Subject: Self-driving carrier that mows, 60 a year

Hello,

We look after apple and pear orchards for about forty growers. Our crews push barrows along the rows and come back later with mowers. We want one machine for both jobs: a small self-driving battery carrier with its own mower, which finds its way along the rows by satellite.

It carries 100 kg in boxes of 400 x 300 mm, on a platform no higher than 600 mm. It should drive at 5 km/h on tracks and mow at about 1 m/s, on slopes up to 8°, and hold itself there. The cut must be at least 600 mm wide and adjustable from 40 to 80 mm without tools. Three hours' work on a charge is the aim. The mower should run from the backpack batteries that our pruners already own: 36 V, 26 Ah, 248 x 304 x 177 mm, with four holes for M5 screws in the foot, 230 x 120 mm apart.

Branches hang down to 1.4 m. The machine must turn inside a 4 m circle at the row's end and clear 75 mm of ground when it isn't mowing. It travels on a trailer with a bed of 2.0 x 1.1 m, whose ramp takes 160 kg.

It lives outdoors and is hosed down, so the electrics need IP65. People work beside it: we want emergency stops to ISO 13850 in reach at both ends, and a dead machine must still roll by hand.

We need 60 a year at a works cost of about €9,000. Our partner, a sheet-metal and welding shop, will build it. They won't pay for moulds or press dies at this number, and two fitters do all the assembly.

Please send us a concept.

Regards,
Orchard services, purchasing

The designer's answer:

## What the orchard asks of the machine

The machine's parts add up to about 146 kg, so 246 kg laden. The load cases are:

- **Holding on 8°:** 246 x 9.81 x sin 8° = 336 N, or 29 N m at each of two driven wheels of 350 mm.
- **Climbing 8° in grass:** with rolling resistance at a tenth of the weight, 575 N, or 50 N m a wheel.
- **Stalling against a stump:** the motors' peak of 90 N m a wheel pushes with 2 x 90 / 0.175 = 1,030 N. One castor or one end of the mower may take it all.
- **Rough ground:** 3 g on everything carried.

## Where the mower goes, and how the carrier steers

| Question | Chosen | Rejected, and why |
|---|---|---|
| Mower's place | In front | Under the belly: a case reaching 99 mm up, lifted by 114, puts the belly at 213 instead of 88 mm and the platform near 650 |
| Cutting | Two counter-running knives, 400 W | Rotary blade: at about 1.2 kW the 936 Wh backpack lasts 45 minutes |
| Height control | Mower floats on its own wheels | Fixed to the frame: its wheels run 595 mm ahead of the drive axle, so the foot of an 8° slope makes an error of 84 mm |
| Steering | Driven front wheels, steered rear wheels | Rear castors: across an 8° slope the drive wheels need about 18 N m each just to hold the line |
| Drive battery | Lithium iron phosphate, 1,280 Wh | Lead of the same size, about 800 Wh: two hours |

The wheelbase is 720 mm. At 35° on the inner wheel the centreline turns at 720 / tan 35° + 175 = 1.20 m. The tool box, 548 mm to one side, sweeps 1.8 m.

The boxes stand between hitch and guard, where about 450 x 400 mm is free. The backpack battery rides behind them in the tube guard. Both antennas sit on a mast, above load and guard but under the branches.

## Driving, holding and steering

The cost aim decides the drive: complete electric-wheelchair gearmotors of 600 W, with 32:1 gearbox and spring brake, instead of our own gearbox. With ballast up to the ramp's 160 kg, the full 8° in grass needs 50 x 260 / 246 = 53 N m. The 350 W size is rated 35 N m, which allows short climbs only; 600 W give 35 x 600 / 350 = 60 N m, and the motor driver's current limit holds their peak at 90. They cost more, and the pair adds 2 kg. At 87 rpm the 350 mm tyre runs 5.8 km/h. A 48:1 gearbox would climb better but drop to 3.9 km/h, so I keep 32:1. Only 18 mm lie between the two motors, so the larger size is thicker, not longer: its magnet tube of 110 mm passes the side plates' 113 mm holes. The brake holds 1.5 x 32 = 48 N m against 29, or against 29 x 260 / 246 = 31 with full ballast.

The wheel's plane lies 23 mm beyond the outer of two 6204 bearings, which are 52 mm apart. Four 16 mm bars join the two motors' flanges, so the wheels' moments don't bend the 3 mm side plates.

The rear axle rocks ±5°, which keeps the four road wheels down over 42 mm of unevenness across its 480 mm track. A self-locking actuator of 500 N works on an 80 mm arm: 40 N m straight ahead and about 33 at full lock.

## A mower that follows the ground

Two parallel links, 290 mm long, carry the mower upright. The lift actuator's pin runs in an arc-shaped slot about the lower link's pivot, so the mower floats while the actuator stands still. It follows the ground about 120 mm up, where a 6 mm cap stops the link, and 42 mm down.

Lifting about 30 kg takes 294 N x 287 / 66 = 1.3 kN; the actuator gives 1.5. Full stroke raises the mower 114 mm from its working height.

The gauge axle rocks ±10° on a 16 mm bolt. Its arms, the castor stems, the 10 mm head plates and the carrier arms are S355, because they see the 1,030 N at long levers.

Two square legs slide in guides under hand levers. A slot and a screw limit the cut to 33 to 93 mm.

## Knives that cancel each other

The motor gives 0.95 N m at 4,000 rpm. Gears of 17 and 63 teeth turn that into 3.5 N m at 1,080 rpm. Two opposed eccentrics of 7.5 mm throw drive the knives with 3.5 / 0.015 = 233 N each at mid-stroke, and the knives' inertia forces largely cancel. At 1 m/s the carrier advances 28 mm per stroke, less than the teeth's 30 mm length. A slip coupling set to 2.8 N m protects the gears.

The 24 teeth at 30 mm pitch cut about 700 mm, which covers the 680 mm over the drive tyres.

## What a shop without dies can make

| Pieces | Material | Process and what it asks |
|---|---|---|
| Deck frame, 30 x 30 x 2 tubes | S235 | Sawn and welded in a jig; crush tubes where bolts pass |
| Side plates, bulkhead, hangers, 3 mm | S235 | Laser-cut; the hangers' pivot holes drilled in line after welding |
| Battery tray, shelf, nose, 2 mm | DC01 | Laser and brake; right-angled bends |
| Decks, belly guard, tail cover, crossbar, 2 mm | Aluminium 5052 | Laser and brake; saves weight |
| Rails and guard hoops, 25 x 1.5 tube | S235 | CNC-bent, one 50 mm radius |
| Head plates, carrier and gauge arms, castor stems | S355 | Laser, saw, lathe |
| Knives and their strips, 2 mm | Spring steel | Laser-cut from hard strip; knives ground |
| Crank case, back bar, motor mount | Aluminium 6061 | Milled; a casting mould can't pay at 60 a year |
| Gears, eccentrics | C45 | Turned; gears hobbed, teeth induction-hardened |
| Pivot tubes | Stainless 304 | Faced and ground for flanged bushes |

Wheels, motors, actuators, bearings, sensors and electronics are bought, except for our own control board.

## Keeping water out and people safe

Shelf, side plates, bulkhead and deck close an electrics bay. Its roof has no hole: leads enter through grommet strips, thirteen in the rear wall and eight in the floor, and the two front sonars' leads pass rubber patches on the bulkhead. Mast cables run down inside the uprights. The mower's cable hangs in a slack loop from the deck to its motor. The front stop button's lead crosses above the links and joins the mast cables in the nose.

One stop button sits at the mower's front at 650 mm, on the head's front cheek, one behind the crossbar at 1,204 mm and one at the back of the guard at 815 mm. Without the first, a hand from the front would have to reach about 0.7 m, over the knives. Each cuts the drive contactor, the tool contactor and the brake coils. The knives run open, and neither radar nor sonars are in the stop loop; a safety bumper or scanner that is must be added. A handle on the tail frees both brakes by cable for pushing, and also opens the stop loop.

## Building and reaching it

The frame is welded and coated first. Then come gearmotors and drive wheels, rear axle, batteries and electrics, covers and mast, guard, hitch, links and the head that carries the mower. The cutter is built on a bench and bolted to its legs, which are already clamped in their guides. The gauge axle follows, and the load deck goes on last.

For service six screws free that deck. With strap and leads off, the batteries slide out through the side plate. Each knife bolt is run in until the knives bind, backed off 0.1 mm and locked, which also takes up wear.

## Against the brief

| Target | Verdict |
|---|---|
| 100 kg, boxes 400 x 300 | Missed so far: one stack fits, which under the branches holds 4 x 3 x 8.78 = 105 litres, about 60 kg of fruit. The mower's plug and cable must leave the deck to make room for two; load test to come |
| Platform up to 600 mm | Met, 522; the side rails beside it reach 611 |
| 5 km/h on tracks, mowing at 1 m/s | Met on the level, 5.8; mowing to be tested |
| Finds its way by satellite | Antennas and receivers are aboard; to be tested |
| 8° slope | The brakes hold it, 48 N m against 31 with full ballast; the tyres' grip on wet grass is to be tested with the ballast aboard. Climbing in grass needs 50 N m, or 53 with full ballast, against 60 rated |
| Cut 600 mm wide, 40 to 80 mm high, no tools | Met: about 700 wide, 33 to 93 |
| Three hours | Driving: 1,280 Wh / about 412 W = 3.1 h, to be tested; full ballast could draw 412 x 260 / 246 = 435 W and miss the aim at 2.9 h. Three hours allow 1,280 / 3 = 427 W, so the ballast must stay under 246 x 427 / 412 - 246 = 9 kg. Mowing: missed, about two hours a pack at full power; may your crews swap in a second pack after that? |
| Customer's backpack battery | Met; changing it takes four screws |
| Height under 1.4 m | Met, 1,251 mm |
| 4 m turning circle | Met, 3.6 m |
| 75 mm clearance | Met, 88, with the mower lifted and its gauge axle bolted level; missed if the axle swings free, as a gauge wheel can dip to about 58. A catch must level the axle whenever the mower lifts |
| Trailer 2.0 x 1.1 m | Met: 1.71 m with castors turned forward and handle pulled; 0.96 m wide, or 1.01 with a castor turned outwards |
| 160 kg | About 146 by the sum of the parts, which leaves 14 for ballast; to be weighed |
| IP65 | To be tested; isolator, charging socket, both linear actuators, battery poles and backpack battery sit outside the closed bay without a rating, and first need rated parts or a hood |
| ISO 13850 | Latching buttons at the mower's front, mast and guard, all in one loop; the first stands 12 mm behind the gauge wheels' foremost point, so that nobody leans over the knives. That the loop reaches at least performance level c is to be worked out, then tested |
| Rolls by hand | Missed so far: the brakes release, but the self-locking steering stays at its last angle; pushing force to be tested. A pin pulled by hand must free the steering rod and, put into a second hole, hold the rear wheels straight. Where the freed rod rests is to be worked out: it can stand out by 46 mm, and the right tyre begins 28 mm beyond its pin |
| 60 a year, no dies | No moulds or dies needed; the two fitters' hours are to be tested |
| €9,000 | Not costed, and to be priced before release; served by wheelchair gearmotors, cut and bent parts and no moulds |

Weak spots, all still open:

- A stump against one castor brings the gauge arm to an estimated 335 MPa, against a yield of 355. That is the motors' push alone; a hit at speed can exceed it and is to be tested, once the arms have a stronger section than 30 x 20 x 3.
- In a deep rut the laden carrier leans on the hitch's cap with an estimated 5.8 kN; whether cap and links bear that is to be worked out.
- Over a sharp 8° crest the mower follows only 42 of 84 mm; the lift actuator needs more stroke downwards.
- Braking unladen with the mower lifted comes close to lifting the rear wheels; this needs a test. The tail must carry ballast, to be worked out for an emergency stop down 8° without the backpack battery, and within the 9 kg that three hours' driving allows of the ramp's 14.
- The gauge wheels press two tracks before the knives arrive. If a trial shows that the grass stays down, they must move behind the bar.
- On the right, seen from the front, the tool box stands 177 mm beyond the last tooth, so trunks are best mown on the other side, where the side lamp must move in by 55 mm. Do your rows allow that?

The model that follows doesn't yet have the steering pin, the ballast or the other changes named above. I won't release it for building until all are in.

design.py (build123d, millimetres) builds the pieces and their assembly, and ends with product, the parts list, where each made piece names the folder of its shop programs. Its other words: bodies: what moves as one, the first standing still; joins: how the copies of a body hold; joints: a tree, each at 0 in the pose drawn; stops: copies that meet at the end of a range; loops: pins that close a linkage; couples: gears, screws, belts and cables; rolls: how it runs on the floor; cables: drawn only; order: each copy with the way it comes from, and how far; show: about six seconds of the product at work; along: threaded on before the wire is fixed; carries: the load of its use; yearly: how many are made in a year; spec: the ratings, loads, sizes and flows of such a product; drives: what moves each axis; tools: tool points with their payload; unit: two parts of one bought reducer or screw. Part 1 of 5:

FILE: design.py
"""A four-wheeled orchard carrier with a front cutter-bar mower.

x runs to the right, y to the rear from the deck's front face, z up from the ground.
"""
from functools import cache
from math import acos, asin, atan2, cos, degrees, hypot, pi, radians, sin, tan

from build123d import *


SIDES = (-1, 1)  # left, right
CLEAR = {3: 3.4, 4: 4.5, 5: 5.5, 6: 6.6, 8: 9, 10: 11, 12: 12.5, 16: 16.5}  # clearance holes
WALL, CORNER, VENT = 2, 3, 3.2  # box tubes: wall, outer radius, vent hole
SHEET, PLATE = 2, 3
EDGE_BREAK = 0.3  # cut edges that a hand meets are tumbled, or broken by this much on pieces too large for the tumbler; drawn square
CLINCH = {3: (4.2, 6.3, 1.5), 4: (5.4, 7.9, 2)}  # self-clinching nuts: hole, body, height
CRUSH, CRUSH_WALL, CRUSH_HOLE, RIVET_HOLE = 12, {6: 2.5, 8: 1.5}, 12.2, 7  # tubes that bear bolts through box sections; M5 rivet nuts

# Deck and frame
DECK_W, DECK_L, DECK_Z, FRAME = 620, 920, 520, 30
DECK_TOP, FRAME_Z, UNDER = DECK_Z + SHEET, DECK_Z - FRAME / 2, DECK_Z - FRAME
FRAME_X, FRONT_Y, BACK_Y = (DECK_W - FRAME) / 2, FRAME / 2, DECK_L - FRAME / 2
CROSS_Y = (290, 610, 840)
DECK_SCREW_Y, DECK_SCREW_X = (200, 460, 720), 215
DECK_SPLIT, PAD_HALF, PAD_END = 513, 93, 26  # the load deck lifts off between the hitch's pad and the rear deck
CHASSIS_X, BELLY_Z, ARCH_Y, ARCH_Z = 192, 88, 612, 360  # inner face and lower edges of the side plates
OUTSIDE_X = CHASSIS_X + PLATE
HOOK_Y, HOOK_PITCH = (130, 606), 18
GROMMET_HOLE, GROMMET_AT, DECK_GLAND = 22, (160, 535), (120, 755)  # leads pass the rear deck only, behind the electrics bay
GROMMET_LEADS = {"camera": (6, 3.5), "tool": (5, -5)}  # diameter and offset

# Nose, tail and rails
NOSE_W, NOSE_D, NOSE_Z, WING_X, WING_Z, TAB_X = 294, 36, 225, 272, 395, 163
SONAR_X, SONAR_Z, SONAR_PITCH, SONAR_SCREWS = 178, 432, 33, 44
TAIL_SCREWS, FREEWHEEL_Z, FREEWHEEL_PULL = [(898, 385), (898, 465)], 430, 20
PANEL_HOLE, SWITCH_AT = 22.4, (545, 425)  # 22 mm panel units
TUBE, TUBE_WALL, TUBE_BEND = 25, 1.5, 50
RAIL_OUT, RAIL_Y, RAIL_Z, REAR_RAIL_X = 48, (60, 820), 598, 255
RAIL_PATH = [(0, RAIL_Y[0], 0), (0, RAIL_Y[0], RAIL_Z - UNDER), (0, RAIL_Y[1], RAIL_Z - UNDER), (0, RAIL_Y[1], 0)]
REAR_RAIL_PATH = [(-REAR_RAIL_X, 0, 0), (-REAR_RAIL_X, 0, RAIL_Z - UNDER), (REAR_RAIL_X, 0, RAIL_Z - UNDER), (REAR_RAIL_X, 0, 0)]
LAMP_X, LAMP_Y, LAMP_Z, LAMP_SCREWS, LAMP_BOLT_Z, LAMP_T = -386, 435, 286, 36, 312, 5

# Mast
MAST, MAST_X, MAST_FOOT, MAST_BOLT_Z, MAST_TOP, MAST_CAP = 25, 130, 305, 322, 1228, 6  # the foot bolts pass below the electrics bay
MAST_END, MAST_CABLE_Z, MAST_CABLE_HOLE = MAST_TOP - SHEET - MAST_CAP, (560, 1205), 14
BAR_W, BAR_H, BAR_D, BAR_HOLES = 630, 33, 70, (88, 155, 222, 289)
TAB_W, TAB_H, SENSOR_Z, SENSOR_SCREWS = 112, 103, 1170, 50
PUCK_X, PUCK_Y, CAP_SCREW_Y, CLIP_Z = 245, 10, (14, 30), 844
STOP_TAB, MAST_STOP_Z = 46, 1204  # a stop button behind the crossbar, in reach from both sides

# Drive axle; the gearmotor's z runs outward from its mounting face
AXLE_Y, TYRE_D, TYRE_W, TRACK, LUGS, RIM_D = 80, 350, 90, 590, 16, 178
AXLE_Z, MOTOR_D, MOTOR_BOLT, MOTOR_LUG, RATIO = TYRE_D / 2, 112, 53, 10, 32
MOTOR_HOLES = [(a * MOTOR_BOLT, b * MOTOR_BOLT) for a in SIDES for b in SIDES]
MOTOR_TIE, MOTOR_TIE_TAP = 16, 20  # four bars join the motors' flanges and take the wheels' moments off the side plates
SHAFT_D, KEY, KEY_L, HUB_X, HUB_L, HUB_D, HUB_FLANGE, WHEEL_PCD, RIM_OFFSET = 20, 6, 32, 291, 48, 36, 100, 76, 16
KEYWAY_TO = SHAFT_D / 2 + 2.8  # DIN 6885

# Rear axle and steering
REAR_Y, REAR_D, REAR_W, REAR_TRACK, REAR_HUB = 800, 300, 75, 480, 56
REAR_Z, BEAM_W, BEAM_H, KING_X, ROCK, ROCK_STOP_X = REAR_D / 2, 30, 40, 175, 5, 80
GAP, STOP_D, SLEEVE_D, END_PLAY = 50, 12, 24, 2.8  # between pivot cheeks; two bush flanges and play
BUSH, GAUGE_BUSH, PIVOT_WALL = (16, 18, 12, 24, 1), (20, 23, 11.5, 30, 1.5), 1.8  # bore, seat, length, flange and its thickness; the tubes that they run on
PIVOT_PLAY, PIVOT_SHORT = 0.06, 0.3  # a pivot tube is ground under the bore of its pressed bushes, and is shorter than the bare gap between its coated cheeks
STAY, STAY_X, STAY_FOOT = 25, 80, (REAR_Y - GAP / 2 - PLATE, 231)
STAY_RUN = (STAY_FOOT[0] - CROSS_Y[1], UNDER - STAY_FOOT[1])
STAY_SLOPE, STAY_L = degrees(atan2(STAY_RUN[1], STAY_RUN[0])), hypot(*STAY_RUN)
KNUCKLE_GAP, KNUCKLE_T, KNUCKLE_WEB, KNUCKLE_W = 58, 5, 25, 52
ARM_TOP = REAR_Z - KNUCKLE_GAP / 2 - KNUCKLE_T
TIE_IN, TIE_AHEAD, TIE_T, STEER_ARM, STEER_L = 21, 86, 8, 80, 260  # Ackermann arms
SHIM, SHOULDER_OVER = 1.5, 0.25  # a shoulder screw's shoulder is that much longer than its name
TIE_Z, TIE_PIN = ARM_TOP + SHIM, 10
STEER_X, STEER_Y, EYE = KING_X - STEER_L, REAR_Y + STEER_ARM, 20
STEER_Z = REAR_Z - BEAM_H / 2 + EYE / 2
ROCK_STOP_Z = (BEAM_H / 2 + STOP_D / 2 + ROCK_STOP_X * sin(radians(ROCK))) / cos(radians(ROCK))

# Batteries and electrics
BATTERY, BATTERY_Y, TRAY_Z, STRAP_X = (130, 195, 170), 490, 98, 160
FOAM, FOAM_GAP = (120, 30, 10), 7  # pads take up 2 mm either way on each size of a battery
HATCH = (200, 185)  # the batteries slide out through the side plate
BELLY_Y, BELLY_SCREWS = (24, 200), [(AXLE_Y - 20, 102), (AXLE_Y + 100, 102)]
BAY_Y, SHELF_Z = CROSS_Y[0], 342  # shelf, side plates, bulkhead and deck close the electrics bay
SEAL_T = 1  # sealing washers on the bolts that end in the bay
STRIP_SLOT, STRIP_PITCH, REAR_STRIP_Z, FLOOR_STRIP_AT = 14, 28, 455, (14, 24)
REAR_LEADS = {"left motor": 8, "right motor": 8, "steering": 5, "minus": 7, "lamp": 5, "freewheel": 4, "guard stop": 5, "tool": 5, "contactor": 7, "camera": 6, "isolator": 7, "charger": 6, "plus": 7}
FLOOR_LEADS = {"left antenna": 4, "mast stop": 4, "left brake": 6, "lift": 5, "right brake": 6, "radar": 4, "right antenna": 4, "mower stop": 4}  # cable diameters; the roof of the bay has no hole
UNITS = {"driver": (-100, 208, 150, 100, 45), "contactor": (35, 228, 50, 48, 70), "fuse": (132, 228, 76, 32, 32),
         "branches": (115, 188, 80, 30, 34), "computer": (112, 115, 116, 100, 48), "actuators": (-138, 100, 64, 70, 24)}  # x, y, width, depth, height
UNIT_EAR = 7
BOARD_AT, BOARD, BOARD_T, BOARD_LIFT = (-26, 100), (110, 90), 1.6, 10
BOARD_HOLES = [(a * (BOARD[0] / 2 - 5), b * (BOARD[1] / 2 - 5)) for a in (-1, 0, 1) for b in SIDES]
PLUGS = {"supply": (41, 30), "tool": (26, 39), "contactor": (16, 30), "guard stop": (2, 30), "driver": (-12, 30), "lamp": (-24, 30), "freewheel": (-16, 39), "charger": (-30, 39),
         "actuators": (-48, 19), "computer": (48, 0), "mast stop": (-24, -39), "mower stop": (30, -39), "left motor": (-14, -30), "right motor": (14, -30), "left sonar": (-38, -30), "right sonar": (38, -30)}
GLAND_LEAD = 5
LIFT_CABLE_Z, LAMP_GLAND = 300, (380, LAMP_BOLT_Z)

# Guard with tool battery, control box and camera
GUARD, GUARD_Y, HOOP_X, HOOP_Z, BASE_W, ROOF_Z = 25, (565, 885), 315, 860, 450, 880
GUARD_MID, GUARD_L, ROOF_W = sum(GUARD_Y) / 2, GUARD_Y[1] - GUARD_Y[0] + GUARD, 2 * HOOP_X - TUBE
BASE_X, BASE_Z, FLOOR_Z = (BASE_W - GUARD) / 2, DECK_TOP + GUARD / 2, DECK_TOP + GUARD + SHEET
GUSSET_Y, GUSSET_X, STRUT_X, ROOF_SCREW_Y, ROOF_T = GUARD_Y[0] + GUARD / 2, 106, (-8, 70), 125, 1.5
HOOP_HALF, HOOP_OUT = (GUARD_Y[1] - GUARD_Y[0]) / 2, HOOP_X - BASE_W / 2
HOOP_PATH = [(0, -HOOP_HALF, 0), (HOOP_OUT, -HOOP_HALF, 0), (HOOP_OUT, -HOOP_HALF, HOOP_Z - BASE_Z),
             (HOOP_OUT, HOOP_HALF, HOOP_Z - BASE_Z), (HOOP_OUT, HOOP_HALF, 0), (0, HOOP_HALF, 0)]
STRUT_H = ROOF_Z - GUARD - DECK_TOP - GUARD
STRUT_LEAN, STRUT_L = degrees(atan2(STRUT_X[1] - STRUT_X[0], STRUT_H)), hypot(STRUT_X[1] - STRUT_X[0], STRUT_H)
PACK_STOP_BOLTS, GUSSET_BOLTS = (-186, -90), (33, 92)
PACK_AT, PACK_W, PACK_L, PACK_SCREWS = (-139, 738, FLOOR_Z), 212, 300, [(a * 115, b * 60) for a in SIDES for b in SIDES]
CONTROL, CONTROL_AT = (148, 106, 304), (158, GUSSET_Y + SHEET, FLOOR_Z)
CONTROL_SCREWS, GLAND_Z, OUTLET_Z, INLET_Z = [(-60, z) for z in (18, 205, 286)], 244, 155, 77
SOCKET_HOLES, TOOL_DRIVER_HOLES = [(a * 18, b * 20) for a in SIDES for b in SIDES], [(62, 110), (62, 210)]
TOOL_CONTACTOR_HOLES = [(62, 110), (62, 150)]
CONTROL_FLOOR = 7  # the box stands on its walls, and its floor clears a bolt's head
LID_INSET, LID_SCREW_INSET, OPENING_INSET, SQUEEZE = 5, 14, 23, 0.8  # from a box's edges; a gasket is drawn free and pressed to that share
STOP_AT, STOP_PLATE, LEGEND_T = (158, GUARD_Y[1] + GUARD / 2, 815), (76, 38, 60), 1  # a stop button at the back of the guard; its plate's width, and reach below and above it
POST_X, POST_D, POST_Z, POST_WASHER, CLAMP_Z, CLAMP_T, CLAMP_BOLTS = 376, 16, (663, 802), 2, 735, 18, (-20, 34, 77)
LINE_PLUG, LINE_PLUG_AT = (44, 20, 16), (262, 200, DECK_TOP)  # parts the mower's cable on the deck

# Hitch and lift parallelogram
PIVOT_Y, LINK_L, LOW_Z, TOP_Z = -65, 290, 430, 545
HEAD_Y, HEAD_GAP, EAR_GAP, CHEEK_T, HEAD_T = PIVOT_Y - LINK_L, 134, 176, 4, 10
HITCH_BOLT_X, LOW_BAR, LOW_BAR_Z, LOW_BOLT_X = 60, (178, 20, 8), 256, 75
HITCH_Y, HITCH_Z, HITCH_KNEE = (-161, -NOSE_D - LOW_BAR[2]), (152, 460), 370
LIFT_PIN, LIFT_L, LIFT_LEAN, LIFT_RANGE = (-135, 402), 227, 2, (-10, 30)  # the actuator leans forward, 5 clear of the web at full stroke
LIFT_FOOT = (LIFT_PIN[0] + LIFT_L * sin(radians(LIFT_LEAN)), LIFT_PIN[1] - LIFT_L * cos(radians(LIFT_LEAN)))
FLOAT = 36  # degrees of slot: at the bottom of its stroke the actuator lets the mower float 40 down and 120 up, where the hitch's cap stops it before the slot ends
HITCH_CAP_T = 6  # bears the link at its stop, and the stay's foot
STRAP_T, STRAP_GAP, BARREL_D, BARREL_END = 5, EYE + 1, 40, 98
CROSS_AT, HEAD_BEAM = (-395, 480), (40, 30)
LOCK_AT, LOCK_BOLT_X = (-72, 17), -35  # the cheeks' locking hole, from the axle's pivot; its bolt is stowed in the head
HEAD_SCREW, HITCH_SCREW, BARREL_WASHER = (HEAD_Y, 498), (-70, 347), (37, 13, 3)  # tapped bosses for other tools' stays, on the right head plate and the left cheek

# Gauge axle
GAUGE_Y, GAUGE_Z, GAUGE_ROCK, BLOCK_W, BLOCK_UP, BLOCK_DOWN = -560, 402, 10, 44, 16, 29
GAUGE_STOP_X = 15
MOWER_STOP_Z, MOWER_STOP_D = 650, 64  # a stop button at the mower's front, and the front cheek's round head that carries it
GAUGE_STOP_Z = (BLOCK_UP + STOP_D / 2 + GAUGE_STOP_X * sin(radians(GAUGE_ROCK))) / cos(radians(GAUGE_ROCK))
CASTOR_X, ARM_Z, ARM_SLOPE, ARM_H, ARM_D = 300, 391, 18, 30, 20
ARM_WALL, CASTOR_BUSH = 3, (18, 20, 12, 26, 1)  # arms and stems bear the wheels' stalling push on one castor
LOCK_LUG_W, LOCK_LUG_T, LOCK_LUG_FOOT = 26, 10, (26, -27)  # the foot lies that far from the hole
NECK_D, NECK_L, NECK_Z, FORK_Z, FORK_GAP, CROWN_W, CROWN_T = 28, 52, 274, 270, 62, 48, 6
GAUGE_D, GAUGE_W, TRAIL, SWIVEL = 240, 55, 45, -8
GAUGE_HUB, STEM_TOP = FORK_GAP - 5, NECK_Z + NECK_L + 1.5

# Mower carrier and legs
MOWER_Y, CARRY_Z, CARRY_ROOT_Y = -212, 408, -305
CARRY_WALL, FLANGE_HOLE = 3, 8.2  # arms and bolts bear the wheels' stalling push on one end of the bar
FLANGE_X, FLANGE_T, FLANGE_PITCH, SPACER, LEG_PLATE_X = 198, 5, 80, 45, 283
LEG_X, LEG, LEG_WALL, GUIDE, GUIDE_Z, LEG_Z = 331, 25, 3, 30, (279, 571), (86, 520)
STANDOFF_Z, BOSS_D, BOSS_L, CAP_BOLTS = (286, 332, 518, 564), 18, 14, [(a * 12.5, b * 12.5) for a in SIDES for b in SIDES]
LEVER_Z, LEG_STOP_Z, CUT_RANGE, LEG_BOLT_Z = 458, 400, (-15, 45), (98, 120)
LEG_Y = MOWER_Y + GUIDE / 2 - WALL - LEG / 2
FOOT, FOOT_T, FOOT_W = 60, 10, 44  # extruded angle
FOOT_Y = LEG_Y - LEG / 2 - FOOT_T

# Cutter bar: two knives run against each other between two hard strips, so that their forces cancel
SHEAR_Z, BLADE_T, KNIFE_PLAY, BACK_T, BACK_W, BACK_STOCK = 48, 2, 0.1, 19, 40, 20
CLAMP_STRIP_Z, WEAR_STRIP_Z, STRIP_FRONT = SHEAR_Z - 2 * BLADE_T, SHEAR_Z + BLADE_T + KNIFE_PLAY, -26
BACK_Z = WEAR_STRIP_Z + BLADE_T
BACK_TOP, BAR_LEFT, BAR_RIGHT, PITCH, TEETH = BACK_Z + BACK_T, -370, 400, 30, 24
THROW = PITCH / 4
FIRST_TOOTH, TOOTH_ROOT, TOOTH_TIP, BEVEL, KNIFE_NECK = -330, (11, -22), (4, -52), 45, 30
GUIDE_BOLT_X, FOOT_SCREWS = [-294 + 112 * k for k in range(7)], [(a * 11, 4) for a in SIDES]
KNIFE_GUIDE, GUIDE_SEAT = (6.2, 12, 10), 4.2  # drill bush DIN 179; it ends 0.3 short of the clamp strip, so that wear can be taken up
TENON_W, TENON_H, TENON_L, TENON_CORNER, TENON_MILL = 39, 11, 50, 4, 12  # the bar's milled end, which the crank case straddles

# Tool drive; the crank case's x and y run from the crank's axis
TOOL_X, MODULE, PINION_TEETH, GEAR_TEETH, BACKLASH = 480, 1.25, 17, 63, 0.1  # gears
CENTRES = MODULE * (PINION_TEETH + GEAR_TEETH) / 2
TOOL_Y, GEAR_Z, GEAR_T, GEAR_BOSS = MOWER_Y - CENTRES, 57, 10, 0.8
B3202, B6806, B6902 = (15, 35, 15.9), (30, 42, 7), (15, 28, 7)  # bearings of crank, rods and pinion
CRANK_JOURNAL, PINION_JOURNAL = B3202[0] - 0.01, B6902[0] + 0.01  # ground to g6, where the crank's screw clamps the ring, and to k6
ECCENTRIC_T, DOWEL, DOWEL_Y, DOWEL_DEPTH = GEAR_Z - GEAR_BOSS - SHEAR_Z, (4, 22), 8, 8
ROD_L, ROD_T, ROD_PIN, ROD_SEAT, KNIFE_EYE = 48, 6, 8, 41.98, 8.04
ROD_PIN_SEAT = ROD_PIN - 0.03  # a bearing roller is sold at its nominal size, so the press comes from the reamer
ROD_ANGLE = degrees(asin(THROW / ROD_L))
KNIFE_PIN_X = TOOL_X - ROD_L * cos(radians(ROD_ANGLE))
CASE_Z, CASE_TOP, CASE_STEP, CASE_WALL, CHEEK_Z = 39, 99, (-32, 85), BAR_RIGHT + 1 - TOOL_X, 61
CASE = [(-124, -33, 8), (-46, -33, 12), (-28, -80, 18), (28, -80, 18), (50, -18, 40), (50, 52, 46), (-26, 52, 30), (-46, 33, 12), (-124, 33, 8)]
GEAR_ROOM, GEAR_ROOM_H, ROD_ROOM, MOUTH = 84, 30, (66, 40, 19), (32, 12)  # the rod room's length, width and depth; the mouth's width and depth
WIPER_X, WIPER, WIPER_SLOT = -72.5, (8, 44, 10), 7  # two felts close the mouth round the knives
SEAT_Z, CRANK_SEAT, CRANK_RELIEF, PINION_ROOM, PINION_SPACER, SPIGOT_D, LID_T, CASE_GASKET = 71, 34.99, 30, 25, 10, 32, 3, 1
LID_SCREWS, CASE_SCREWS = [(45.5, -10), (0, 46), (-58, 27), (-58, -27), (0, -73)], [(x, y) for x in (-115, -89) for y in (-11, 11)]
SOCKET_SCREWS = [(22.5 * cos(radians(a)), 22.5 * sin(radians(a))) for a in (90, 210, 330)]
LID_TAP, SOCKET_TAP, GREASE_AT, GREASE_TAP, NUT_WELL = 13, 14, (-54, 0), 8, 18
SOCKET_FLANGE, SOCKET_SEAT, SOCKET_SET, SOCKET_BODY = 8, 14, 23, 35
MOUNT, MOUNT_Z, MOUNT_H = 65, 434, 56
PINION_Z, PINION_T, PINION_L, PINION_BORE = GEAR_Z - 1, GEAR_T + 2, 41, (10, 17)
TOOL_SHAFT, TOOL_SHAFT_PLAY, TOOL_SHAFT_Z = 8, 0.2, (75, 457.5)  # drawn hexagon bar, h11: a set screw holds it in the clutch, and it floats in the pinion
CLUTCH_D, CLUTCH_Z, CLUTCH_SET_Z = 30, (440, 459, 486), (449, 470)
TOOL_BOX, TOOL_BOX_AT = (116, 104, 180), (490, TOOL_Y - MOUNT / 2 - SHEET, 428)
TOOL_BOX_HOLES = [(-22, 444), (22, 479), (-22, 479), (22, 444)]

# ---------------------------------------------------------------- sketches and features

CUT, KEEP = Mode.SUBTRACT, Mode.INTERSECT
WAY = {"X": (1, 0, 0), "Y": (0, 1, 0), "Z": (0, 0, 1)}
RIGHT, REAR, UP = WAY.values()
LEFT, AHEAD, DOWN = (-1, 0, 0), (0, -1, 0), (0, 0, -1)


def outline(points):
    """A polygon; a third number rounds that corner."""
    with BuildSketch() as sketch:
        Polygon(*[p[:2] for p in points], align=None)
        for x, y, radius in (p for p in points if len(p) == 3):
            fillet(sketch.vertices().sort_by_distance((x, y, 0))[0], radius)
    return sketch.sketch


def mirrored(half):
    """The corners of an outline that is symmetric about its upright axis."""
    return [*half, *[(-p[0], *p[1:]) for p in reversed(half)]]


def lathe_half(half):
    """The corners of a turned profile that is symmetric about z = 0."""
    return [*half, *[(p[0], -p[1], *p[2:]) for p in reversed(half)]]


def rect(u0, u1, v0, v1, radius=0):
    return outline([(u, v, radius) if radius else (u, v) for u, v in ((u0, v0), (u1, v0), (u1, v1), (u0, v1))])


def discs(d, centres=((0, 0),)):
    with BuildSketch() as sketch:
        with Locations(*centres):
            Circle(d / 2)
    return sketch.sketch


def slot(width, a, b):
    with BuildSketch() as sketch:
        with Locations(((a[0] + b[0]) / 2, (a[1] + b[1]) / 2)):
            SlotCenterToCenter(hypot(b[0] - a[0], b[1] - a[1]), width, rotation=degrees(atan2(b[1] - a[1], b[0] - a[0])))
    return sketch.sketch


def hexagon(across):
    with BuildSketch() as sketch:
        RegularPolygon(across / 2, 6, major_radius=False)
    return sketch.sketch


def folded(points, t):
    """The section of a sheet bent at right angles along its middle line, with an inner radius of one thickness."""
    line = [Vector(*p) for p in points]
    ways = [(b - a).normalized() for a, b in zip(line, line[1:])]
    faces = {1: [], -1: []}
    for k, p in enumerate(line):
        near = ways[max(k - 1, 0):k + 1]
        across = sum((Vector(-w.Y, w.X) for w in near), Vector())
        for side, corners in faces.items():
            q = p + across * side * t / 2
            corners.append((q.X, q.Y) if len(near) == 1 else (q.X, q.Y, t if near[0].cross(near[1]).Z * side > 0 else 2 * t))
    return outline(faces[-1] + faces[1][::-1])


def pad(sketch, axis, start, end, mode=Mode.ADD):
    """Extrudes a sketch along X (drawn in y, z), Y (in x, z) or Z (in x, y)."""
    plane = {"X": Plane.YZ.offset(start), "Y": Plane.XZ.offset(-start), "Z": Plane.XY.offset(start)}[axis]
    extrude(plane * sketch, amount=abs(end - start), dir=Vector(WAY[axis]) * (1 if end > start else -1), mode=mode)


def drill(d, axis, centres, start=-1500, end=1500):
    pad(discs(d, centres), axis, start, end, CUT)


def spin(profile, mode=Mode.ADD):
    """Revolves a profile of (radius, z) about Z."""
    revolve(Plane.XZ * outline(profile), Axis.Z, mode=mode)


def ring(outer, inner, start, end, mode=Mode.ADD):
    spin([(inner / 2, start), (outer / 2, start), (outer / 2, end), (inner / 2, end)], mode)


def lead_in(d, mouth, edge=0.5):
    """Chamfers a hole of that diameter; the mouth's z points out of it."""
    revolve(mouth * Plane.XZ.location * outline([(0, 0), (d / 2 + edge, 0), (d / 2, -edge), (0, -edge)]), mouth.z_axis, mode=CUT)


def box_tube(w, h, axis, start, end, wall=WALL):
    pad(rect(-w / 2, w / 2, -h / 2, h / 2, wall + CORNER - WALL), axis, start, end)
    pad(rect(wall - w / 2, w / 2 - wall, wall - h / 2, h / 2 - wall, CORNER - WALL), axis, start, end, CUT)


def mitred_tube(size, length):
    """A frame member along X with mitred ends; its long side lies at -Y."""
    box_tube(size, size, "X", -length / 2, length / 2)
    pad(outline(mirrored([(length / 2 + 1, -size / 2 - 1), (length / 2 - size - 1, size / 2 + 1)])), "Z", -size, size, KEEP)


def slanted_tube(w, h, length, *angles, wall=WALL):
    """A tube along X whose ends lean in plan, both by one angle or each by its own."""
    box_tube(w, h, "X", -w, length + w, wall)
    first, last = (w * tan(radians(a)) for a in (angles[0], angles[-1]))
    pad(outline([(-first, -w), (length - last, -w), (length + last, w), (first, w)]), "Z", -h, h, KEEP)


def bent_tube(path):
    with BuildPart() as tube:
        with BuildLine() as line:
            FilletPolyline(*path, radius=TUBE_BEND)
        with BuildSketch(Plane(path[0], z_dir=Vector(path[1]) - Vector(path[0]))):
            Circle(TUBE / 2)
            Circle(TUBE / 2 - TUBE_WALL, mode=CUT)
        sweep(path=line.wire())
    return tube.part


def sleeve(outer, bore, length, edge=0.5):
    """A turned sleeve along Z from 0, chamfered inside and out."""
    a, b = bore / 2, outer / 2
    with BuildPart() as part:
        spin([(a + edge, 0), (b - edge, 0), (b, edge), (b, length - edge), (b - edge, length), (a + edge, length), (a, length - edge), (a, edge)])
    return part.part


def pivot_sleeve(outer, gap):
    """A sleeve about its middle, with a bush's seat at each end, that turns between cheeks that far apart."""
    seat, end = BUSH[1] / 2, (gap - END_PLAY) / 2
    with BuildPart() as part:
        spin(lathe_half([(seat, end - 0.5), (seat + 0.5, end), (outer / 2 - 0.5, end), (outer / 2, end - 0.5)]))
    return part.part


def pivot_tube(gap, d=BUSH[0]):  # the bolt clamps it between the cheeks, and the bushes run on it
    r, end = (d - PIVOT_PLAY) / 2, (gap - PIVOT_SHORT) / 2
    with BuildPart() as part:
        spin(lathe_half([(d / 2 - PIVOT_WALL, end), (r - 0.5, end), (r, end - 0.5)]))
    return part.part


def gear_outline(teeth):
    """Involute teeth, 20 degrees; one is centred on +X."""
    pitch = MODULE * teeth / 2
    base, tip, root = pitch * cos(radians(20)), pitch + MODULE, pitch - 1.25 * MODULE
    involute = lambda r: tan(acos(min(base / r, 1))) - acos(min(base / r, 1))
    half = lambda r: (pi * MODULE / 2 - BACKLASH) / (2 * pitch) + involute(pitch) - involute(r)
    radii = [root, (root + pitch) / 2, pitch, (pitch + tip) / 2, tip]
    flank = [(r, half(r)) for r in radii]
    tooth = [(r, -a) for r, a in flank] + flank[::-1]
    return outline([(r * cos(a + 2 * pi * k / teeth), r * sin(a + 2 * pi * k / teeth)) for k in range(teeth) for r, a in tooth])


def place(point, z=UP, x=None):
    return Plane(point, x_dir=x or (REAR if abs(z[0]) == 1 else RIGHT), z_dir=z).location


def turn(x, y, z, angle):
    return Location((x, y, z), (0, 0, angle))


def outward(side):
    return (side, 0, 0)


FLIP = Rot(180, 0, 0)


def both_ends(middle, length):
    """Places on the two ends of a sleeve, facing out."""
    return [middle * Pos(0, 0, length / 2), middle * FLIP * Pos(0, 0, length / 2)]


# ---------------------------------------------------------------- chassis


def frame_rail(side):
    with BuildPart() as part:
        mitred_tube(FRAME, DECK_L)
        along = lambda ys: [(side * (y - DECK_L / 2), 0) for y in ys]
        drill(RIVET_HOLE, "Z", along(DECK_SCREW_Y), 0, FRAME)
        drill(CRUSH_HOLE, "Z", along(RAIL_Y))
        drill(RIVET_HOLE, "Y", along([y + s * HOOK_PITCH / 2 for y in HOOK_Y for s in SIDES]), -FRAME, 0)
    return part.part


def make_frame_left():
    return frame_rail(-1)


def make_frame_right():
    return frame_rail(1)


def make_frame_front():
    with BuildPart() as part:
        mitred_tube(FRAME, DECK_W)
        drill(RIVET_HOLE, "Z", mirrored([(DECK_SCREW_X, 0)]), 0, FRAME)
        drill(CRUSH_HOLE, "Z", mirrored([(HITCH_BOLT_X, 0)]))
        drill(CRUSH_HOLE, "Y", mirrored([(MAST_X, 0), (TAB_X, 0)]))
    return part.part


def make_frame_back():
    with BuildPart() as part:
        mitred_tube(FRAME, DECK_W)
        drill(RIVET_HOLE, "Z", mirrored([(DECK_SCREW_X, 0)]), 0, FRAME)
        drill(CRUSH_HOLE, "Z", mirrored([(REAR_RAIL_X, 0)]))
    return part.part


def make_frame_cross():
    with BuildPart() as part:
        box_tube(FRAME, FRAME, "X", FRAME - DECK_W / 2, DECK_W / 2 - FRAME)
        drill(CRUSH_HOLE, "Z", mirrored([(BASE_X, 0)]))
        drill(VENT, "Z", [(FRAME_X - FRAME, 0)], -FRAME, 0)
    return part.part


def crush_tube(length, bolt=8):  # welded in and dressed flush
    with BuildPart() as part:
        ring(CRUSH, CRUSH - 2 * CRUSH_WALL[bolt], -length, 0)
    return part.part


def make_long_crush_tube():
    return crush_tube(FRAME)


def make_short_crush_tube():
    return crush_tube(GUARD)


def make_thick_crush_tube():
    return crush_tube(GUARD, 6)


def make_frame_boss():
    return sleeve(CRUSH, 8, FRAME, 0.3)


def make_side_plate():
    with BuildPart() as part:
        pad(outline([(0, UNDER), (0, BELLY_Z, 20), (ARCH_Y, BELLY_Z, 10), (ARCH_Y, ARCH_Z, 30), (DECK_L, ARCH_Z), (DECK_L, UNDER),
                     (BAY_Y - FRAME / 2, UNDER), (BAY_Y - FRAME / 2, DECK_Z), (FRAME, DECK_Z), (FRAME, UNDER)]), "X", -PLATE / 2, PLATE / 2)
        hatch = rect(BATTERY_Y - HATCH[0] / 2, BATTERY_Y + HATCH[0] / 2, TRAY_Z, TRAY_Z + HATCH[1], 3)
        for window in (hatch, rect(200, 350, 130, 290, 20), rect(310, 500, 345, 460, 20), rect(600, 750, 390, 460, 20)):
            pad(window, "X", -PLATE, PLATE, CUT)
        drill(MOTOR_D + 1, "X", [(AXLE_Y, AXLE_Z)])
        pad(slot(18, (AXLE_Y, AXLE_Z + 50), (AXLE_Y, AXLE_Z + 84)), "X", -PLATE, PLATE, CUT)  # passes the brake lever
        drill(CLEAR[8], "X", [(AXLE_Y + a, AXLE_Z + b) for a, b in MOTOR_HOLES])
        drill(CLEAR[5], "X", BELLY_SCREWS)
        drill(RIVET_HOLE, "X", TAIL_SCREWS)
        drill(CLEAR[6], "X", [(LAMP_Y + s * LAMP_SCREWS / 2, LAMP_BOLT_Z) for s in SIDES])
        drill(PANEL_HOLE, "X", [SWITCH_AT])
        drill(CLEAR[12], "X", [LAMP_GLAND])
    return part.part


def make_motor_tie():
    with BuildPart() as part:
        pad(discs(MOTOR_TIE), "Z", -CHASSIS_X, CHASSIS_X)
        for s in SIDES:
            drill(8, "Z", [(0, 0)], s * CHASSIS_X, s * (CHASSIS_X - MOTOR_TIE_TAP))
    return part.part


def make_bulkhead():
    with BuildPart() as part:
        pad(rect(-CHASSIS_X, CHASSIS_X, NOSE_Z, UNDER), "Y", 0, PLATE)
        for s in SIDES:  # room for the sonars' screw heads and leads
            pad(slot(13, *[(s * SONAR_X, SONAR_Z + k * SONAR_SCREWS / 2) for k in SIDES]), "Y", 0, PLATE, CUT)
        pad(rect(-50, 50, LIFT_CABLE_Z - 25, LIFT_CABLE_Z + 25, 15), "Y", 0, PLATE, CUT)
        drill(CLEAR[8], "Y", mirrored([(MAST_X, MAST_BOLT_Z), (LOW_BOLT_X, LOW_BAR_Z)]))
    return part.part


def make_hitch_boss():
    return sleeve(BOSS_D, 8, NOSE_D - SHEET)


def make_axle_hanger():
    with BuildPart() as part:
        pad(outline(mirrored([(28, REAR_Z - 24, 10), (96, REAR_Z + 24, 10), (120, 335, 20), (CHASSIS_X, ARCH_Z + 10), (CHASSIS_X, UNDER - 20)])), "Y", -PLATE / 2, PLATE / 2)
        pad(outline(mirrored([(55, 215, 15), (85, 365, 15), (150, 392, 10), (150, 442, 10)])), "Y", -PLATE, PLATE, CUT)
        drill(12.2, "Y", [(0, REAR_Z)])
    return part.part


def make_axle_stay():  # takes a kerb's push off the hangers
    with BuildPart() as part:
        slanted_tube(STAY, STAY, STAY_L, STAY_SLOPE, STAY_SLOPE - 90)
        drill(VENT, "Y", [(10, 0)], -STAY, 0)
    return part.part


def make_stop_bar():
    with BuildPart() as part:
        pad(discs(STOP_D), "Y", -GAP / 2, GAP / 2)
    return part.part


def make_battery_tray():
    half = BATTERY[1] / 2 + FOAM_GAP + SHEET / 2
    with BuildPart() as part:
        pad(folded([(-half, 60), (-half, -SHEET / 2), (half, -SHEET / 2), (half, 60)], SHEET), "X", -CHASSIS_X, CHASSIS_X)
        drill(CLEAR[6], "Z", mirrored([(STRAP_X, 0)]))
        for s in SIDES:
            pad(rect(s * 68 - 40, s * 68 + 40, -62, 62, 20), "Z", -SHEET, 0, CUT)
    return part.part


def make_battery_strap():
    side, top = BATTERY[0] + FOAM_GAP + SHEET / 2, BATTERY[2] + FOAM_GAP + SHEET / 2
    with BuildPart() as part:
        pad(folded(mirrored([(STRAP_X + 14, SHEET / 2), (side, SHEET / 2), (side, top)]), SHEET), "Y", -FOAM[1] / 2, FOAM[1] / 2)
        drill(CLEAR[6], "Z", mirrored([(STRAP_X, 0)]))
    return part.part


def strip_holes(leads, x=0, y=0):
    return [(x + (k - (len(leads) - 1) / 2) * STRIP_PITCH, y) for k in range(len(leads))]


def strip_slot(leads, x=0, y=0, extra=0):
    holes = strip_holes(leads, x, y)
    return slot(STRIP_SLOT + extra, holes[0], holes[-1])


def make_shelf():
    wall = BAY_Y - SHEET / 2
    with BuildPart() as part:
        pad(folded([(PLATE, -SHEET / 2), (wall, -SHEET / 2), (wall, UNDER - SHELF_Z)], SHEET), "X", -CHASSIS_X, CHASSIS_X)
        pad(strip_slot(REAR_LEADS, 0, REAR_STRIP_Z - SHELF_Z), "Y", BAY_Y - SHEET, BAY_Y, CUT)
        pad(strip_slot(FLOOR_LEADS, *FLOOR_STRIP_AT), "Z", -SHEET, 0, CUT)
        drill(CLINCH[4][0], "Z", UNIT_SCREWS)
        drill(CLINCH[3][0], "Z", BOARD_POSTS)
    return part.part


def make_belly_guard():
    side = CHASSIS_X - SHEET / 2
    with BuildPart() as part:
        pad(folded(mirrored([(side, BELLY_Z + 24), (side, BELLY_Z + SHEET / 2)]), SHEET), "Y", *BELLY_Y)
        drill(RIVET_HOLE, "X", BELLY_SCREWS)
    return part.part


def deck_holes(first, last):
    """The holes of the deck sheet that lies between those two y."""
    for d, points in ((CLEAR[5], DECK_SCREWS), (CLEAR[8], GUARD_BOLTS), (20, RAIL_BOLTS), (GROMMET_HOLE, [GROMMET_AT]), (CLEAR[12], [DECK_GLAND])):
        if mine := [p for p in points if first < p[1] < last]:
            drill(d, "Z", mine)


def make_deck():
    """Six screws free it, and it lifts off to open the electrics and the batteries' poles."""
    edge, lip, bend, wall = DECK_W / 2 - 1, DECK_W / 2 - FRAME - 2, DECK_SPLIT - 2 * SHEET, DECK_SPLIT - SHEET / 2
    with BuildPart() as part:
        pad(outline(mirrored([(PAD_HALF + 1, PAD_END + 1.5), (PAD_HALF + 1, 1), (edge, 1, 4), (edge, bend)])), "Z", 0, SHEET)
        pad(folded([(bend - 10, SHEET / 2), (wall, SHEET / 2), (wall, -23)], SHEET), "X", -lip, lip)  # stiffens the free edge
        deck_holes(0, DECK_SPLIT)
    return part.part


def make_rear_deck():
    with BuildPart() as part:
        pad(rect(1 - DECK_W / 2, DECK_W / 2 - 1, DECK_SPLIT + 1, DECK_L - 1, 4), "Z", 0, SHEET)
        deck_holes(DECK_SPLIT, DECK_L)
    return part.part


def make_hitch_pad():
    tongue = MAST_X - MAST / 2 - 18  # the mast's leads pass down beside it, into the nose
    with BuildPart() as part:
        pad(outline(mirrored([(tongue, SHEET + 1 - NOSE_D), (tongue, 0), (PAD_HALF, 0), (PAD_HALF, PAD_END)])), "Z", 0, SHEET)
        drill(CLEAR[8], "Z", mirrored([(HITCH_BOLT_X, FRONT_Y)]))
    return part.part


def make_nose():
    side, top = (NOSE_W - SHEET) / 2, DECK_Z + 1
    with BuildPart() as part:
        pad(folded(mirrored([(WING_X, -SHEET / 2), (side, -SHEET / 2), (side, SHEET / 2 - NOSE_D)]), SHEET), "Z", NOSE_Z, top)
        pad(rect(-WING_X, WING_X, NOSE_Z, WING_Z), "Y", -3 * SHEET, 0, CUT)
        for s in SIDES:
            pad(rect(s * (TAB_X + 15), s * WING_X, UNDER - 2, top), "Y", -SHEET, 0, CUT)
            pad(slot(8, (s * 192, 477), (s * (WING_X - 10), 477)), "Y", -SHEET, 0, CUT)
        drill(CLEAR[8], "Y", mirrored([(TAB_X, FRAME_Z), (LOW_BOLT_X, LOW_BAR_Z)]))
        drill(CLEAR[3], "Y", SONAR_HOLES)
        drill(CLEAR[12], "Y", mirrored([(SONAR_X, SONAR_Z)]) + [(0, LIFT_CABLE_Z)])
    return part.part


def make_tail_cover():
    side = OUTSIDE_X + SHEET / 2
    with BuildPart() as part:
        pad(folded(mirrored([(side, -36), (side, 2 + SHEET / 2)]), SHEET), "Z", ARCH_Z, UNDER - 2)
        drill(CLEAR[5], "X", [(y - DECK_L, z) for y, z in TAIL_SCREWS])
        drill(PANEL_HOLE, "Y", [(0, FREEWHEEL_Z)])
    return part.part


def make_side_rail():
    return bent_tube(RAIL_PATH)


def make_rear_rail():
    return bent_tube(REAR_RAIL_PATH)


def make_rail_foot():
    with BuildPart() as part:
        box_tube(FRAME, FRAME, "X", -FRAME / 2, RAIL_OUT + TUBE / 2 + 1)
        drill(CRUSH_HOLE, "Z", [(0, 0)])
        drill(VENT, "Z", [(RAIL_OUT, 0)], 0, FRAME)
    return part.part


def make_lashing_hook():
    with BuildPart() as part:
        pad(folded([(PLATE / 2, 14), (PLATE / 2, -68), (30, -68), (30, -52)], PLATE), "Y", -18, 18)
        drill(CLEAR[5], "X", mirrored([(HOOK_PITCH / 2, 0)]))
    return part.part


def make_load_stop():
    with BuildPart() as part:
        pad(rect(-20, 20, -10, 42, 5), "X", 0, PLATE)
        drill(CLEAR[5], "X", mirrored([(HOOK_PITCH / 2, 0)]))
    return part.part


def make_lamp_bracket():
    reach = LAMP_X + OUTSIDE_X
    with BuildPart() as part:
        pad(folded([(-LAMP_T / 2, LAMP_BOLT_Z - LAMP_Z + 14), (-LAMP_T / 2, LAMP_T / 2), (reach - 20, LAMP_T / 2)], LAMP_T), "Y", -34, 34)
        drill(CLEAR[6], "X", mirrored([(LAMP_SCREWS / 2, LAMP_BOLT_Z - LAMP_Z)]))
        drill(CLEAR[5], "Z", [(reach, s * LAMP_SCREWS / 2) for s in SIDES])
    return part.part


# ---------------------------------------------------------------- mast


def make_mast_upright():
    with BuildPart() as part:
        box_tube(MAST, MAST, "Z", 0, MAST_END - MAST_FOOT)
        drill(CRUSH_HOLE, "Y", [(0, z - MAST_FOOT) for z in (MAST_BOLT_Z, FRAME_Z)])
        for z, end in zip(MAST_CABLE_Z, (0, MAST)):  # cable ways
            drill(MAST_CABLE_HOLE, "X", [(0, z - MAST_FOOT)], -MAST, end)
    return part.part


def make_mast_cap():
    with BuildPart() as part:
        pad(rect(-MAST / 2, MAST / 2, -MAST, CAP_SCREW_Y[1] + 9, 3), "Z", 0, MAST_CAP)
        drill(5, "Z", [(0, y) for y in CAP_SCREW_Y])
    return part.part


CROSSBAR_Y = -MAST - 2 * SHEET  # front face
STOP_TAB_Y = CROSSBAR_Y + BAR_D + 2 * SHEET  # rear face


def make_crossbar():
    with BuildPart() as part:
        face = CROSSBAR_Y + SHEET / 2
        pad(folded([(face, -TAB_H), (face, -SHEET / 2), (CROSSBAR_Y + BAR_D, -SHEET / 2)], SHEET), "X", -BAR_W / 2, BAR_W / 2)
        pad(outline(mirrored([(TAB_W / 2, -TAB_H, 5), (TAB_W / 2, -BAR_H, 14), (BAR_W / 2, -BAR_H, 3), (BAR_W / 2, 1)])), "Y", CROSSBAR_Y, CROSSBAR_Y + BAR_D, KEEP)
        drill(CLEAR[4], "Y", mirrored([(x, -BAR_H / 2) for x in BAR_HOLES]) + [(x, z - MAST_TOP) for x, z in SENSOR_HOLES])
        drill(14, "Y", [(0, SENSOR_Z - MAST_TOP)])
        drill(CLEAR[5], "Z", CAP_SCREWS)
        drill(CLEAR[12], "Z", mirrored([(PUCK_X, PUCK_Y)]))
        back = STOP_TAB_Y - SHEET / 2
        pad(folded([(back - 10, -SHEET / 2), (back, -SHEET / 2), (back, -STOP_TAB)], SHEET), "X", -TAB_W / 2, TAB_W / 2)
        drill(PANEL_HOLE, "Y", [(0, MAST_STOP_Z - MAST_TOP)], 0, STOP_TAB_Y)
        drill(10, "Y", mirrored([(SENSOR_SCREWS / 2, SENSOR_Z + SENSOR_SCREWS / 2 - MAST_TOP)]), 0, STOP_TAB_Y)  # a driver reaches the sensor's screws
    return part.part


def make_mast_clip():
    with BuildPart() as part:
        box_tube(35, 35, "Z", -16, 16, wall=4)
        drill(6, "X", [(0, 0)], 0, 20)
    return part.part


# ---------------------------------------------------------------- wheel hub, rear axle and steering


def polar(diameter, count, start=45):
    return [(diameter / 2 * cos(radians(start + 360 * k / count)), diameter / 2 * sin(radians(start + 360 * k / count))) for k in range(count)]


def make_wheel_hub():
    face, bore, boss, flange = TRACK / 2 + RIM_OFFSET - HUB_X, SHAFT_D / 2, HUB_D / 2, HUB_FLANGE / 2
    with BuildPart() as part:
        spin([(bore + 0.5, 0), (boss - 0.5, 0), (boss, 0.5), (boss, face - 10), (flange - 0.5, face - 10), (flange, face - 9.5), (flange, face - 0.5), (flange - 0.5, face),
              (boss, face), (boss, HUB_L - 1), (boss - 1, HUB_L), (bore + 0.5, HUB_L), (bore, HUB_L - 0.5), (bore, 0.5)])
        pad(rect(0, KEYWAY_TO, -KEY / 2, KEY / 2), "Z", 0, HUB_L, CUT)
        drill(8, "Z", polar(WHEEL_PCD, 4))
    return part.part


KING_BLOCK = 30


def make_rear_beam():
    with BuildPart() as part:
        box_tube(BEAM_W, BEAM_H, "X", KING_BLOCK / 2 - KING_X, KING_X - KING_BLOCK / 2)
        drill(SLEEVE_D + 0.2, "Y", [(0, 0)])
        drill(VENT, "Z", [(0, 0)], -BEAM_H, 0)
    return part.part


def make_short_sleeve():
    return pivot_sleeve(SLEEVE_D, GAP)


def make_short_pivot_tube():
    return pivot_tube(GAP)


def make_kingpin_tube():
    return pivot_tube(KNUCKLE_GAP)


def make_kingpin_block():
    half = (KNUCKLE_GAP - END_PLAY) / 2
    with BuildPart() as part:
        pad(rect(-KING_BLOCK / 2, KING_BLOCK / 2, -KING_BLOCK / 2, KING_BLOCK / 2), "Z", -half, half)
        drill(BUSH[1], "Z", [(0, 0)])
        for mouth in both_ends(Location(), 2 * half):
            lead_in(BUSH[1], mouth)
    return part.part


def make_steering_anchor():
    with BuildPart() as part:
        pad(rect(-20, 11, -STEER_ARM - BEAM_W / 2 + 5, 15, 5), "Z", -KNUCKLE_T, 0)
        drill(8, "Z", [(0, 0)])
    return part.part


def make_knuckle():
    web, flange, half = KNUCKLE_WEB + KNUCKLE_T / 2, (KNUCKLE_GAP + KNUCKLE_T) / 2, KNUCKLE_W / 2
    with BuildPart() as part:
        pad(folded([(-19, -flange), (web, -flange), (web, flange), (-19, flange)], KNUCKLE_T), "Y", -half, half)
        pad(outline([(-19, -half, 16), (40, -half), (40, half), (-19, half, 16)]), "Z", -GAP, GAP, KEEP)
        drill(12.2, "Z", [(0, 0)])
        drill(15.2, "X", [(0, 0)], 0, GAP)
    return part.part


STUB_COLLAR, STUB_THREAD = REAR_TRACK / 2 - REAR_HUB / 2 - KING_X - KNUCKLE_WEB - KNUCKLE_T, 20
STUB_END = STUB_COLLAR + REAR_HUB - 1


def make_stub_axle():
    collar, end = STUB_COLLAR, STUB_END
    with BuildPart() as part:
        spin([(0, -4), (7, -4), (7.5, -3.5), (7.5, 0), (10, 0), (10, collar), (7.49, collar), (7.49, end - 0.5), (7, end), (6, end), (6, end + STUB_THREAD - 1), (5, end + STUB_THREAD), (0, end + STUB_THREAD)])
    return part.part


def make_steering_arm():
    with BuildPart() as part:
        pad(outline([(-TIE_IN - 17, -TIE_AHEAD - 11, 10), (-TIE_IN + 10, -TIE_AHEAD - 17, 10), (15, -10, 20), (13, STEER_ARM + 14, 10), (-13, STEER_ARM + 14, 10), (-17, 0, 20)]), "Z", -KNUCKLE_T / 2, KNUCKLE_T / 2)
        drill(12.2, "Z", [(0, 0)])
        drill(8, "Z", [(-TIE_IN, -TIE_AHEAD)])
        drill(8.2, "Z", [(0, STEER_ARM)])
    return part.part

def make_tie_rod():
    half = KING_X - TIE_IN
    with BuildPart() as part:
        pad(outline(mirrored([(half + 13, -12, 11), (half + 13, 12, 11)])), "Z", 0, TIE_T)
        drill(10, "Z", mirrored([(half, 0)]))
    return part.part


def make_rear_wheel_spacer():
    return sleeve(19, 15.2, REAR_HUB - 22, 0.3)


# ---------------------------------------------------------------- guard


def make_base_cross():
    with BuildPart() as part:
        mitred_tube(GUARD, BASE_W)
        drill(CRUSH_HOLE, "Y", [(x, 0) for x in PACK_STOP_BOLTS + GUSSET_BOLTS])
        drill(VENT, "Z", [(STRUT_X[0], 0)], 0, GUARD)
    return part.part


def make_base_back():
    with BuildPart() as part:
        mitred_tube(GUARD, BASE_W)
    return part.part


def make_base_side():
    with BuildPart() as part:
        mitred_tube(GUARD, GUARD_L)
        drill(CRUSH_HOLE, "Z", [(y - GUARD_MID, 0) for y in CROSS_Y[1:]])
        drill(VENT, "Y", mirrored([(HOOP_HALF - 4, 0)]), -GUARD, 0)
    return part.part


def make_roof_cross():
    with BuildPart() as part:
        mitred_tube(GUARD, ROOF_W)
    return part.part


def make_roof_side():
    with BuildPart() as part:
        mitred_tube(GUARD, GUARD_L)
        drill(RIVET_HOLE, "Z", mirrored([(ROOF_SCREW_Y, 0)]), 0, GUARD)
    return part.part


def make_guard_hoop():
    return bent_tube(HOOP_PATH)


def make_guard_strut():
    with BuildPart() as part:
        slanted_tube(GUARD, GUARD, STRUT_L, STRUT_LEAN)
    return part.part


def make_gusset():
    low = DECK_TOP + 2
    with BuildPart() as part:
        pad(outline([(STRUT_X[0], low), (GUSSET_X, low), (GUSSET_X, ROOF_Z - 6), (STRUT_X[1], ROOF_Z - 6), (STRUT_X[1], ROOF_Z - GUARD), (STRUT_X[0], DECK_TOP + GUARD)]), "Y", 0, SHEET)
        drill(CLEAR[6], "Y", [(x, BASE_Z) for x in GUSSET_BOLTS])
        drill(CLEAR[4], "Y", [(CONTROL_AT[0] + x, FLOOR_Z + z) for x, z in CONTROL_SCREWS])
    return part.part


def make_guard_floor():
    with BuildPart() as part:
        pad(rect(-268, 236, GUSSET_Y + SHEET + 0.5, GUARD_Y[1] + 6, 4), "Z", -SHEET, 0)
        pad(rect(-185, -55, 620, 850, 20), "Z", -SHEET, 0, CUT)
        pad(rect(0, 185, 715, 850, 20), "Z", -SHEET, 0, CUT)
        drill(CLEAR[8], "Z", GUARD_BOLTS)
        drill(RIVET_HOLE, "Z", [(PACK_AT[0] + x, PACK_AT[1] + y) for x, y in PACK_SCREWS])
    return part.part


def make_pack_stop():
    with BuildPart() as part:
        pad(rect(-198, -36, -10.5, 31, 3), "Y", 0, SHEET)
        drill(CLEAR[6], "Y", [(x, 0) for x in PACK_STOP_BOLTS])
    return part.part


def make_roof():
    with BuildPart() as part:
        pad(rect(2 - ROOF_W / 2, ROOF_W / 2 - 2, 2 - GUARD_L / 2, GUARD_L / 2 - 2, 4), "Z", 0, ROOF_T)
        drill(CLEAR[5], "Z", ROOF_SCREWS)
    return part.part


def make_stop_plate():
    w, below, above = STOP_PLATE
    with BuildPart() as part:
        pad(rect(-w / 2, w / 2, -below, above, 6), "Y", 0, PLATE)
        drill(PANEL_HOLE, "Y", [(0, 0)])
    return part.part


def inset(w, h, by, radius=5):
    """A rectangle inside one face of a box; that face is centred in its width and starts at 0."""
    return rect(by - w / 2, w / 2 - by, by, h - by, radius)


def lid_holes(w, h, rows):
    return mirrored([(w / 2 - LID_SCREW_INSET, LID_SCREW_INSET + k * (h - 2 * LID_SCREW_INSET) / (rows - 1)) for k in range(rows)])


CONTROL_FACE, TOOL_BOX_FACE = (CONTROL[0], CONTROL[2] - CONTROL_FLOOR), TOOL_BOX[:2]
CONTROL_LID_HOLES, TOOL_LID_HOLES = lid_holes(*CONTROL_FACE, 5), lid_holes(*TOOL_BOX_FACE, 2)
CONTROL_LID_Y = CONTROL[1] + SQUEEZE * SHEET


def box_front(size):
    """Front and sides of a welded box; the origin is the middle of the front's lower edge."""
    w, d, h = size
    pad(folded(mirrored([((w - SHEET) / 2, d), ((w - SHEET) / 2, SHEET / 2)]), SHEET), "Z", 0, h)


def box_back(size, floor):
    """Top, back and floor, which fit between the sides and are welded tight all round."""
    w, d, h = size
    inside, back = w / 2 - SHEET, d - SHEET / 2
    foot = [(back, SHEET / 2), (SHEET, SHEET / 2)] if floor else [(back, 0)]
    pad(folded([(SHEET, h - SHEET / 2), (back, h - SHEET / 2), *foot], SHEET), "X", -inside, inside)
    pad(rect(-inside, inside, SHEET, 2 * d, SHEET), "Z", 0, h, KEEP)


def make_control_box():
    with BuildPart() as part:
        box_front(CONTROL)
        drill(CLINCH[4][0], "Y", CONTROL_SCREWS + [(x, z + at) for x, z in SOCKET_HOLES for at in (INLET_Z, OUTLET_Z)], 0, SHEET)
        drill(26, "Y", [(0, INLET_Z), (0, OUTLET_Z)], 0, SHEET)
        drill(CLEAR[12], "Y", [(0, GLAND_Z)], 0, SHEET)
        drill(CLEAR[4], "X", TOOL_DRIVER_HOLES, 0, CONTROL[0])
        drill(CLEAR[4], "X", TOOL_CONTACTOR_HOLES, -CONTROL[0], 0)
    return part.part


def make_control_box_back():
    with BuildPart() as part:
        box_back((*CONTROL[:2], CONTROL_FACE[1]), floor=True)
        pad(inset(*CONTROL_FACE, OPENING_INSET), "Y", 0, CONTROL[1], CUT)
        drill(CLINCH[4][0], "Y", CONTROL_LID_HOLES)
    return part.part


def make_control_box_gasket():
    with BuildPart() as part:
        pad(inset(*CONTROL_FACE, LID_INSET), "Y", 0, SHEET)
        pad(inset(*CONTROL_FACE, OPENING_INSET), "Y", 0, SHEET, CUT)
        drill(CLEAR[4], "Y", CONTROL_LID_HOLES)
    return part.part


def make_control_box_lid():
    with BuildPart() as part:
        pad(inset(*CONTROL_FACE, LID_INSET), "Y", 0, SHEET)
        drill(CLEAR[4], "Y", CONTROL_LID_HOLES)
    return part.part
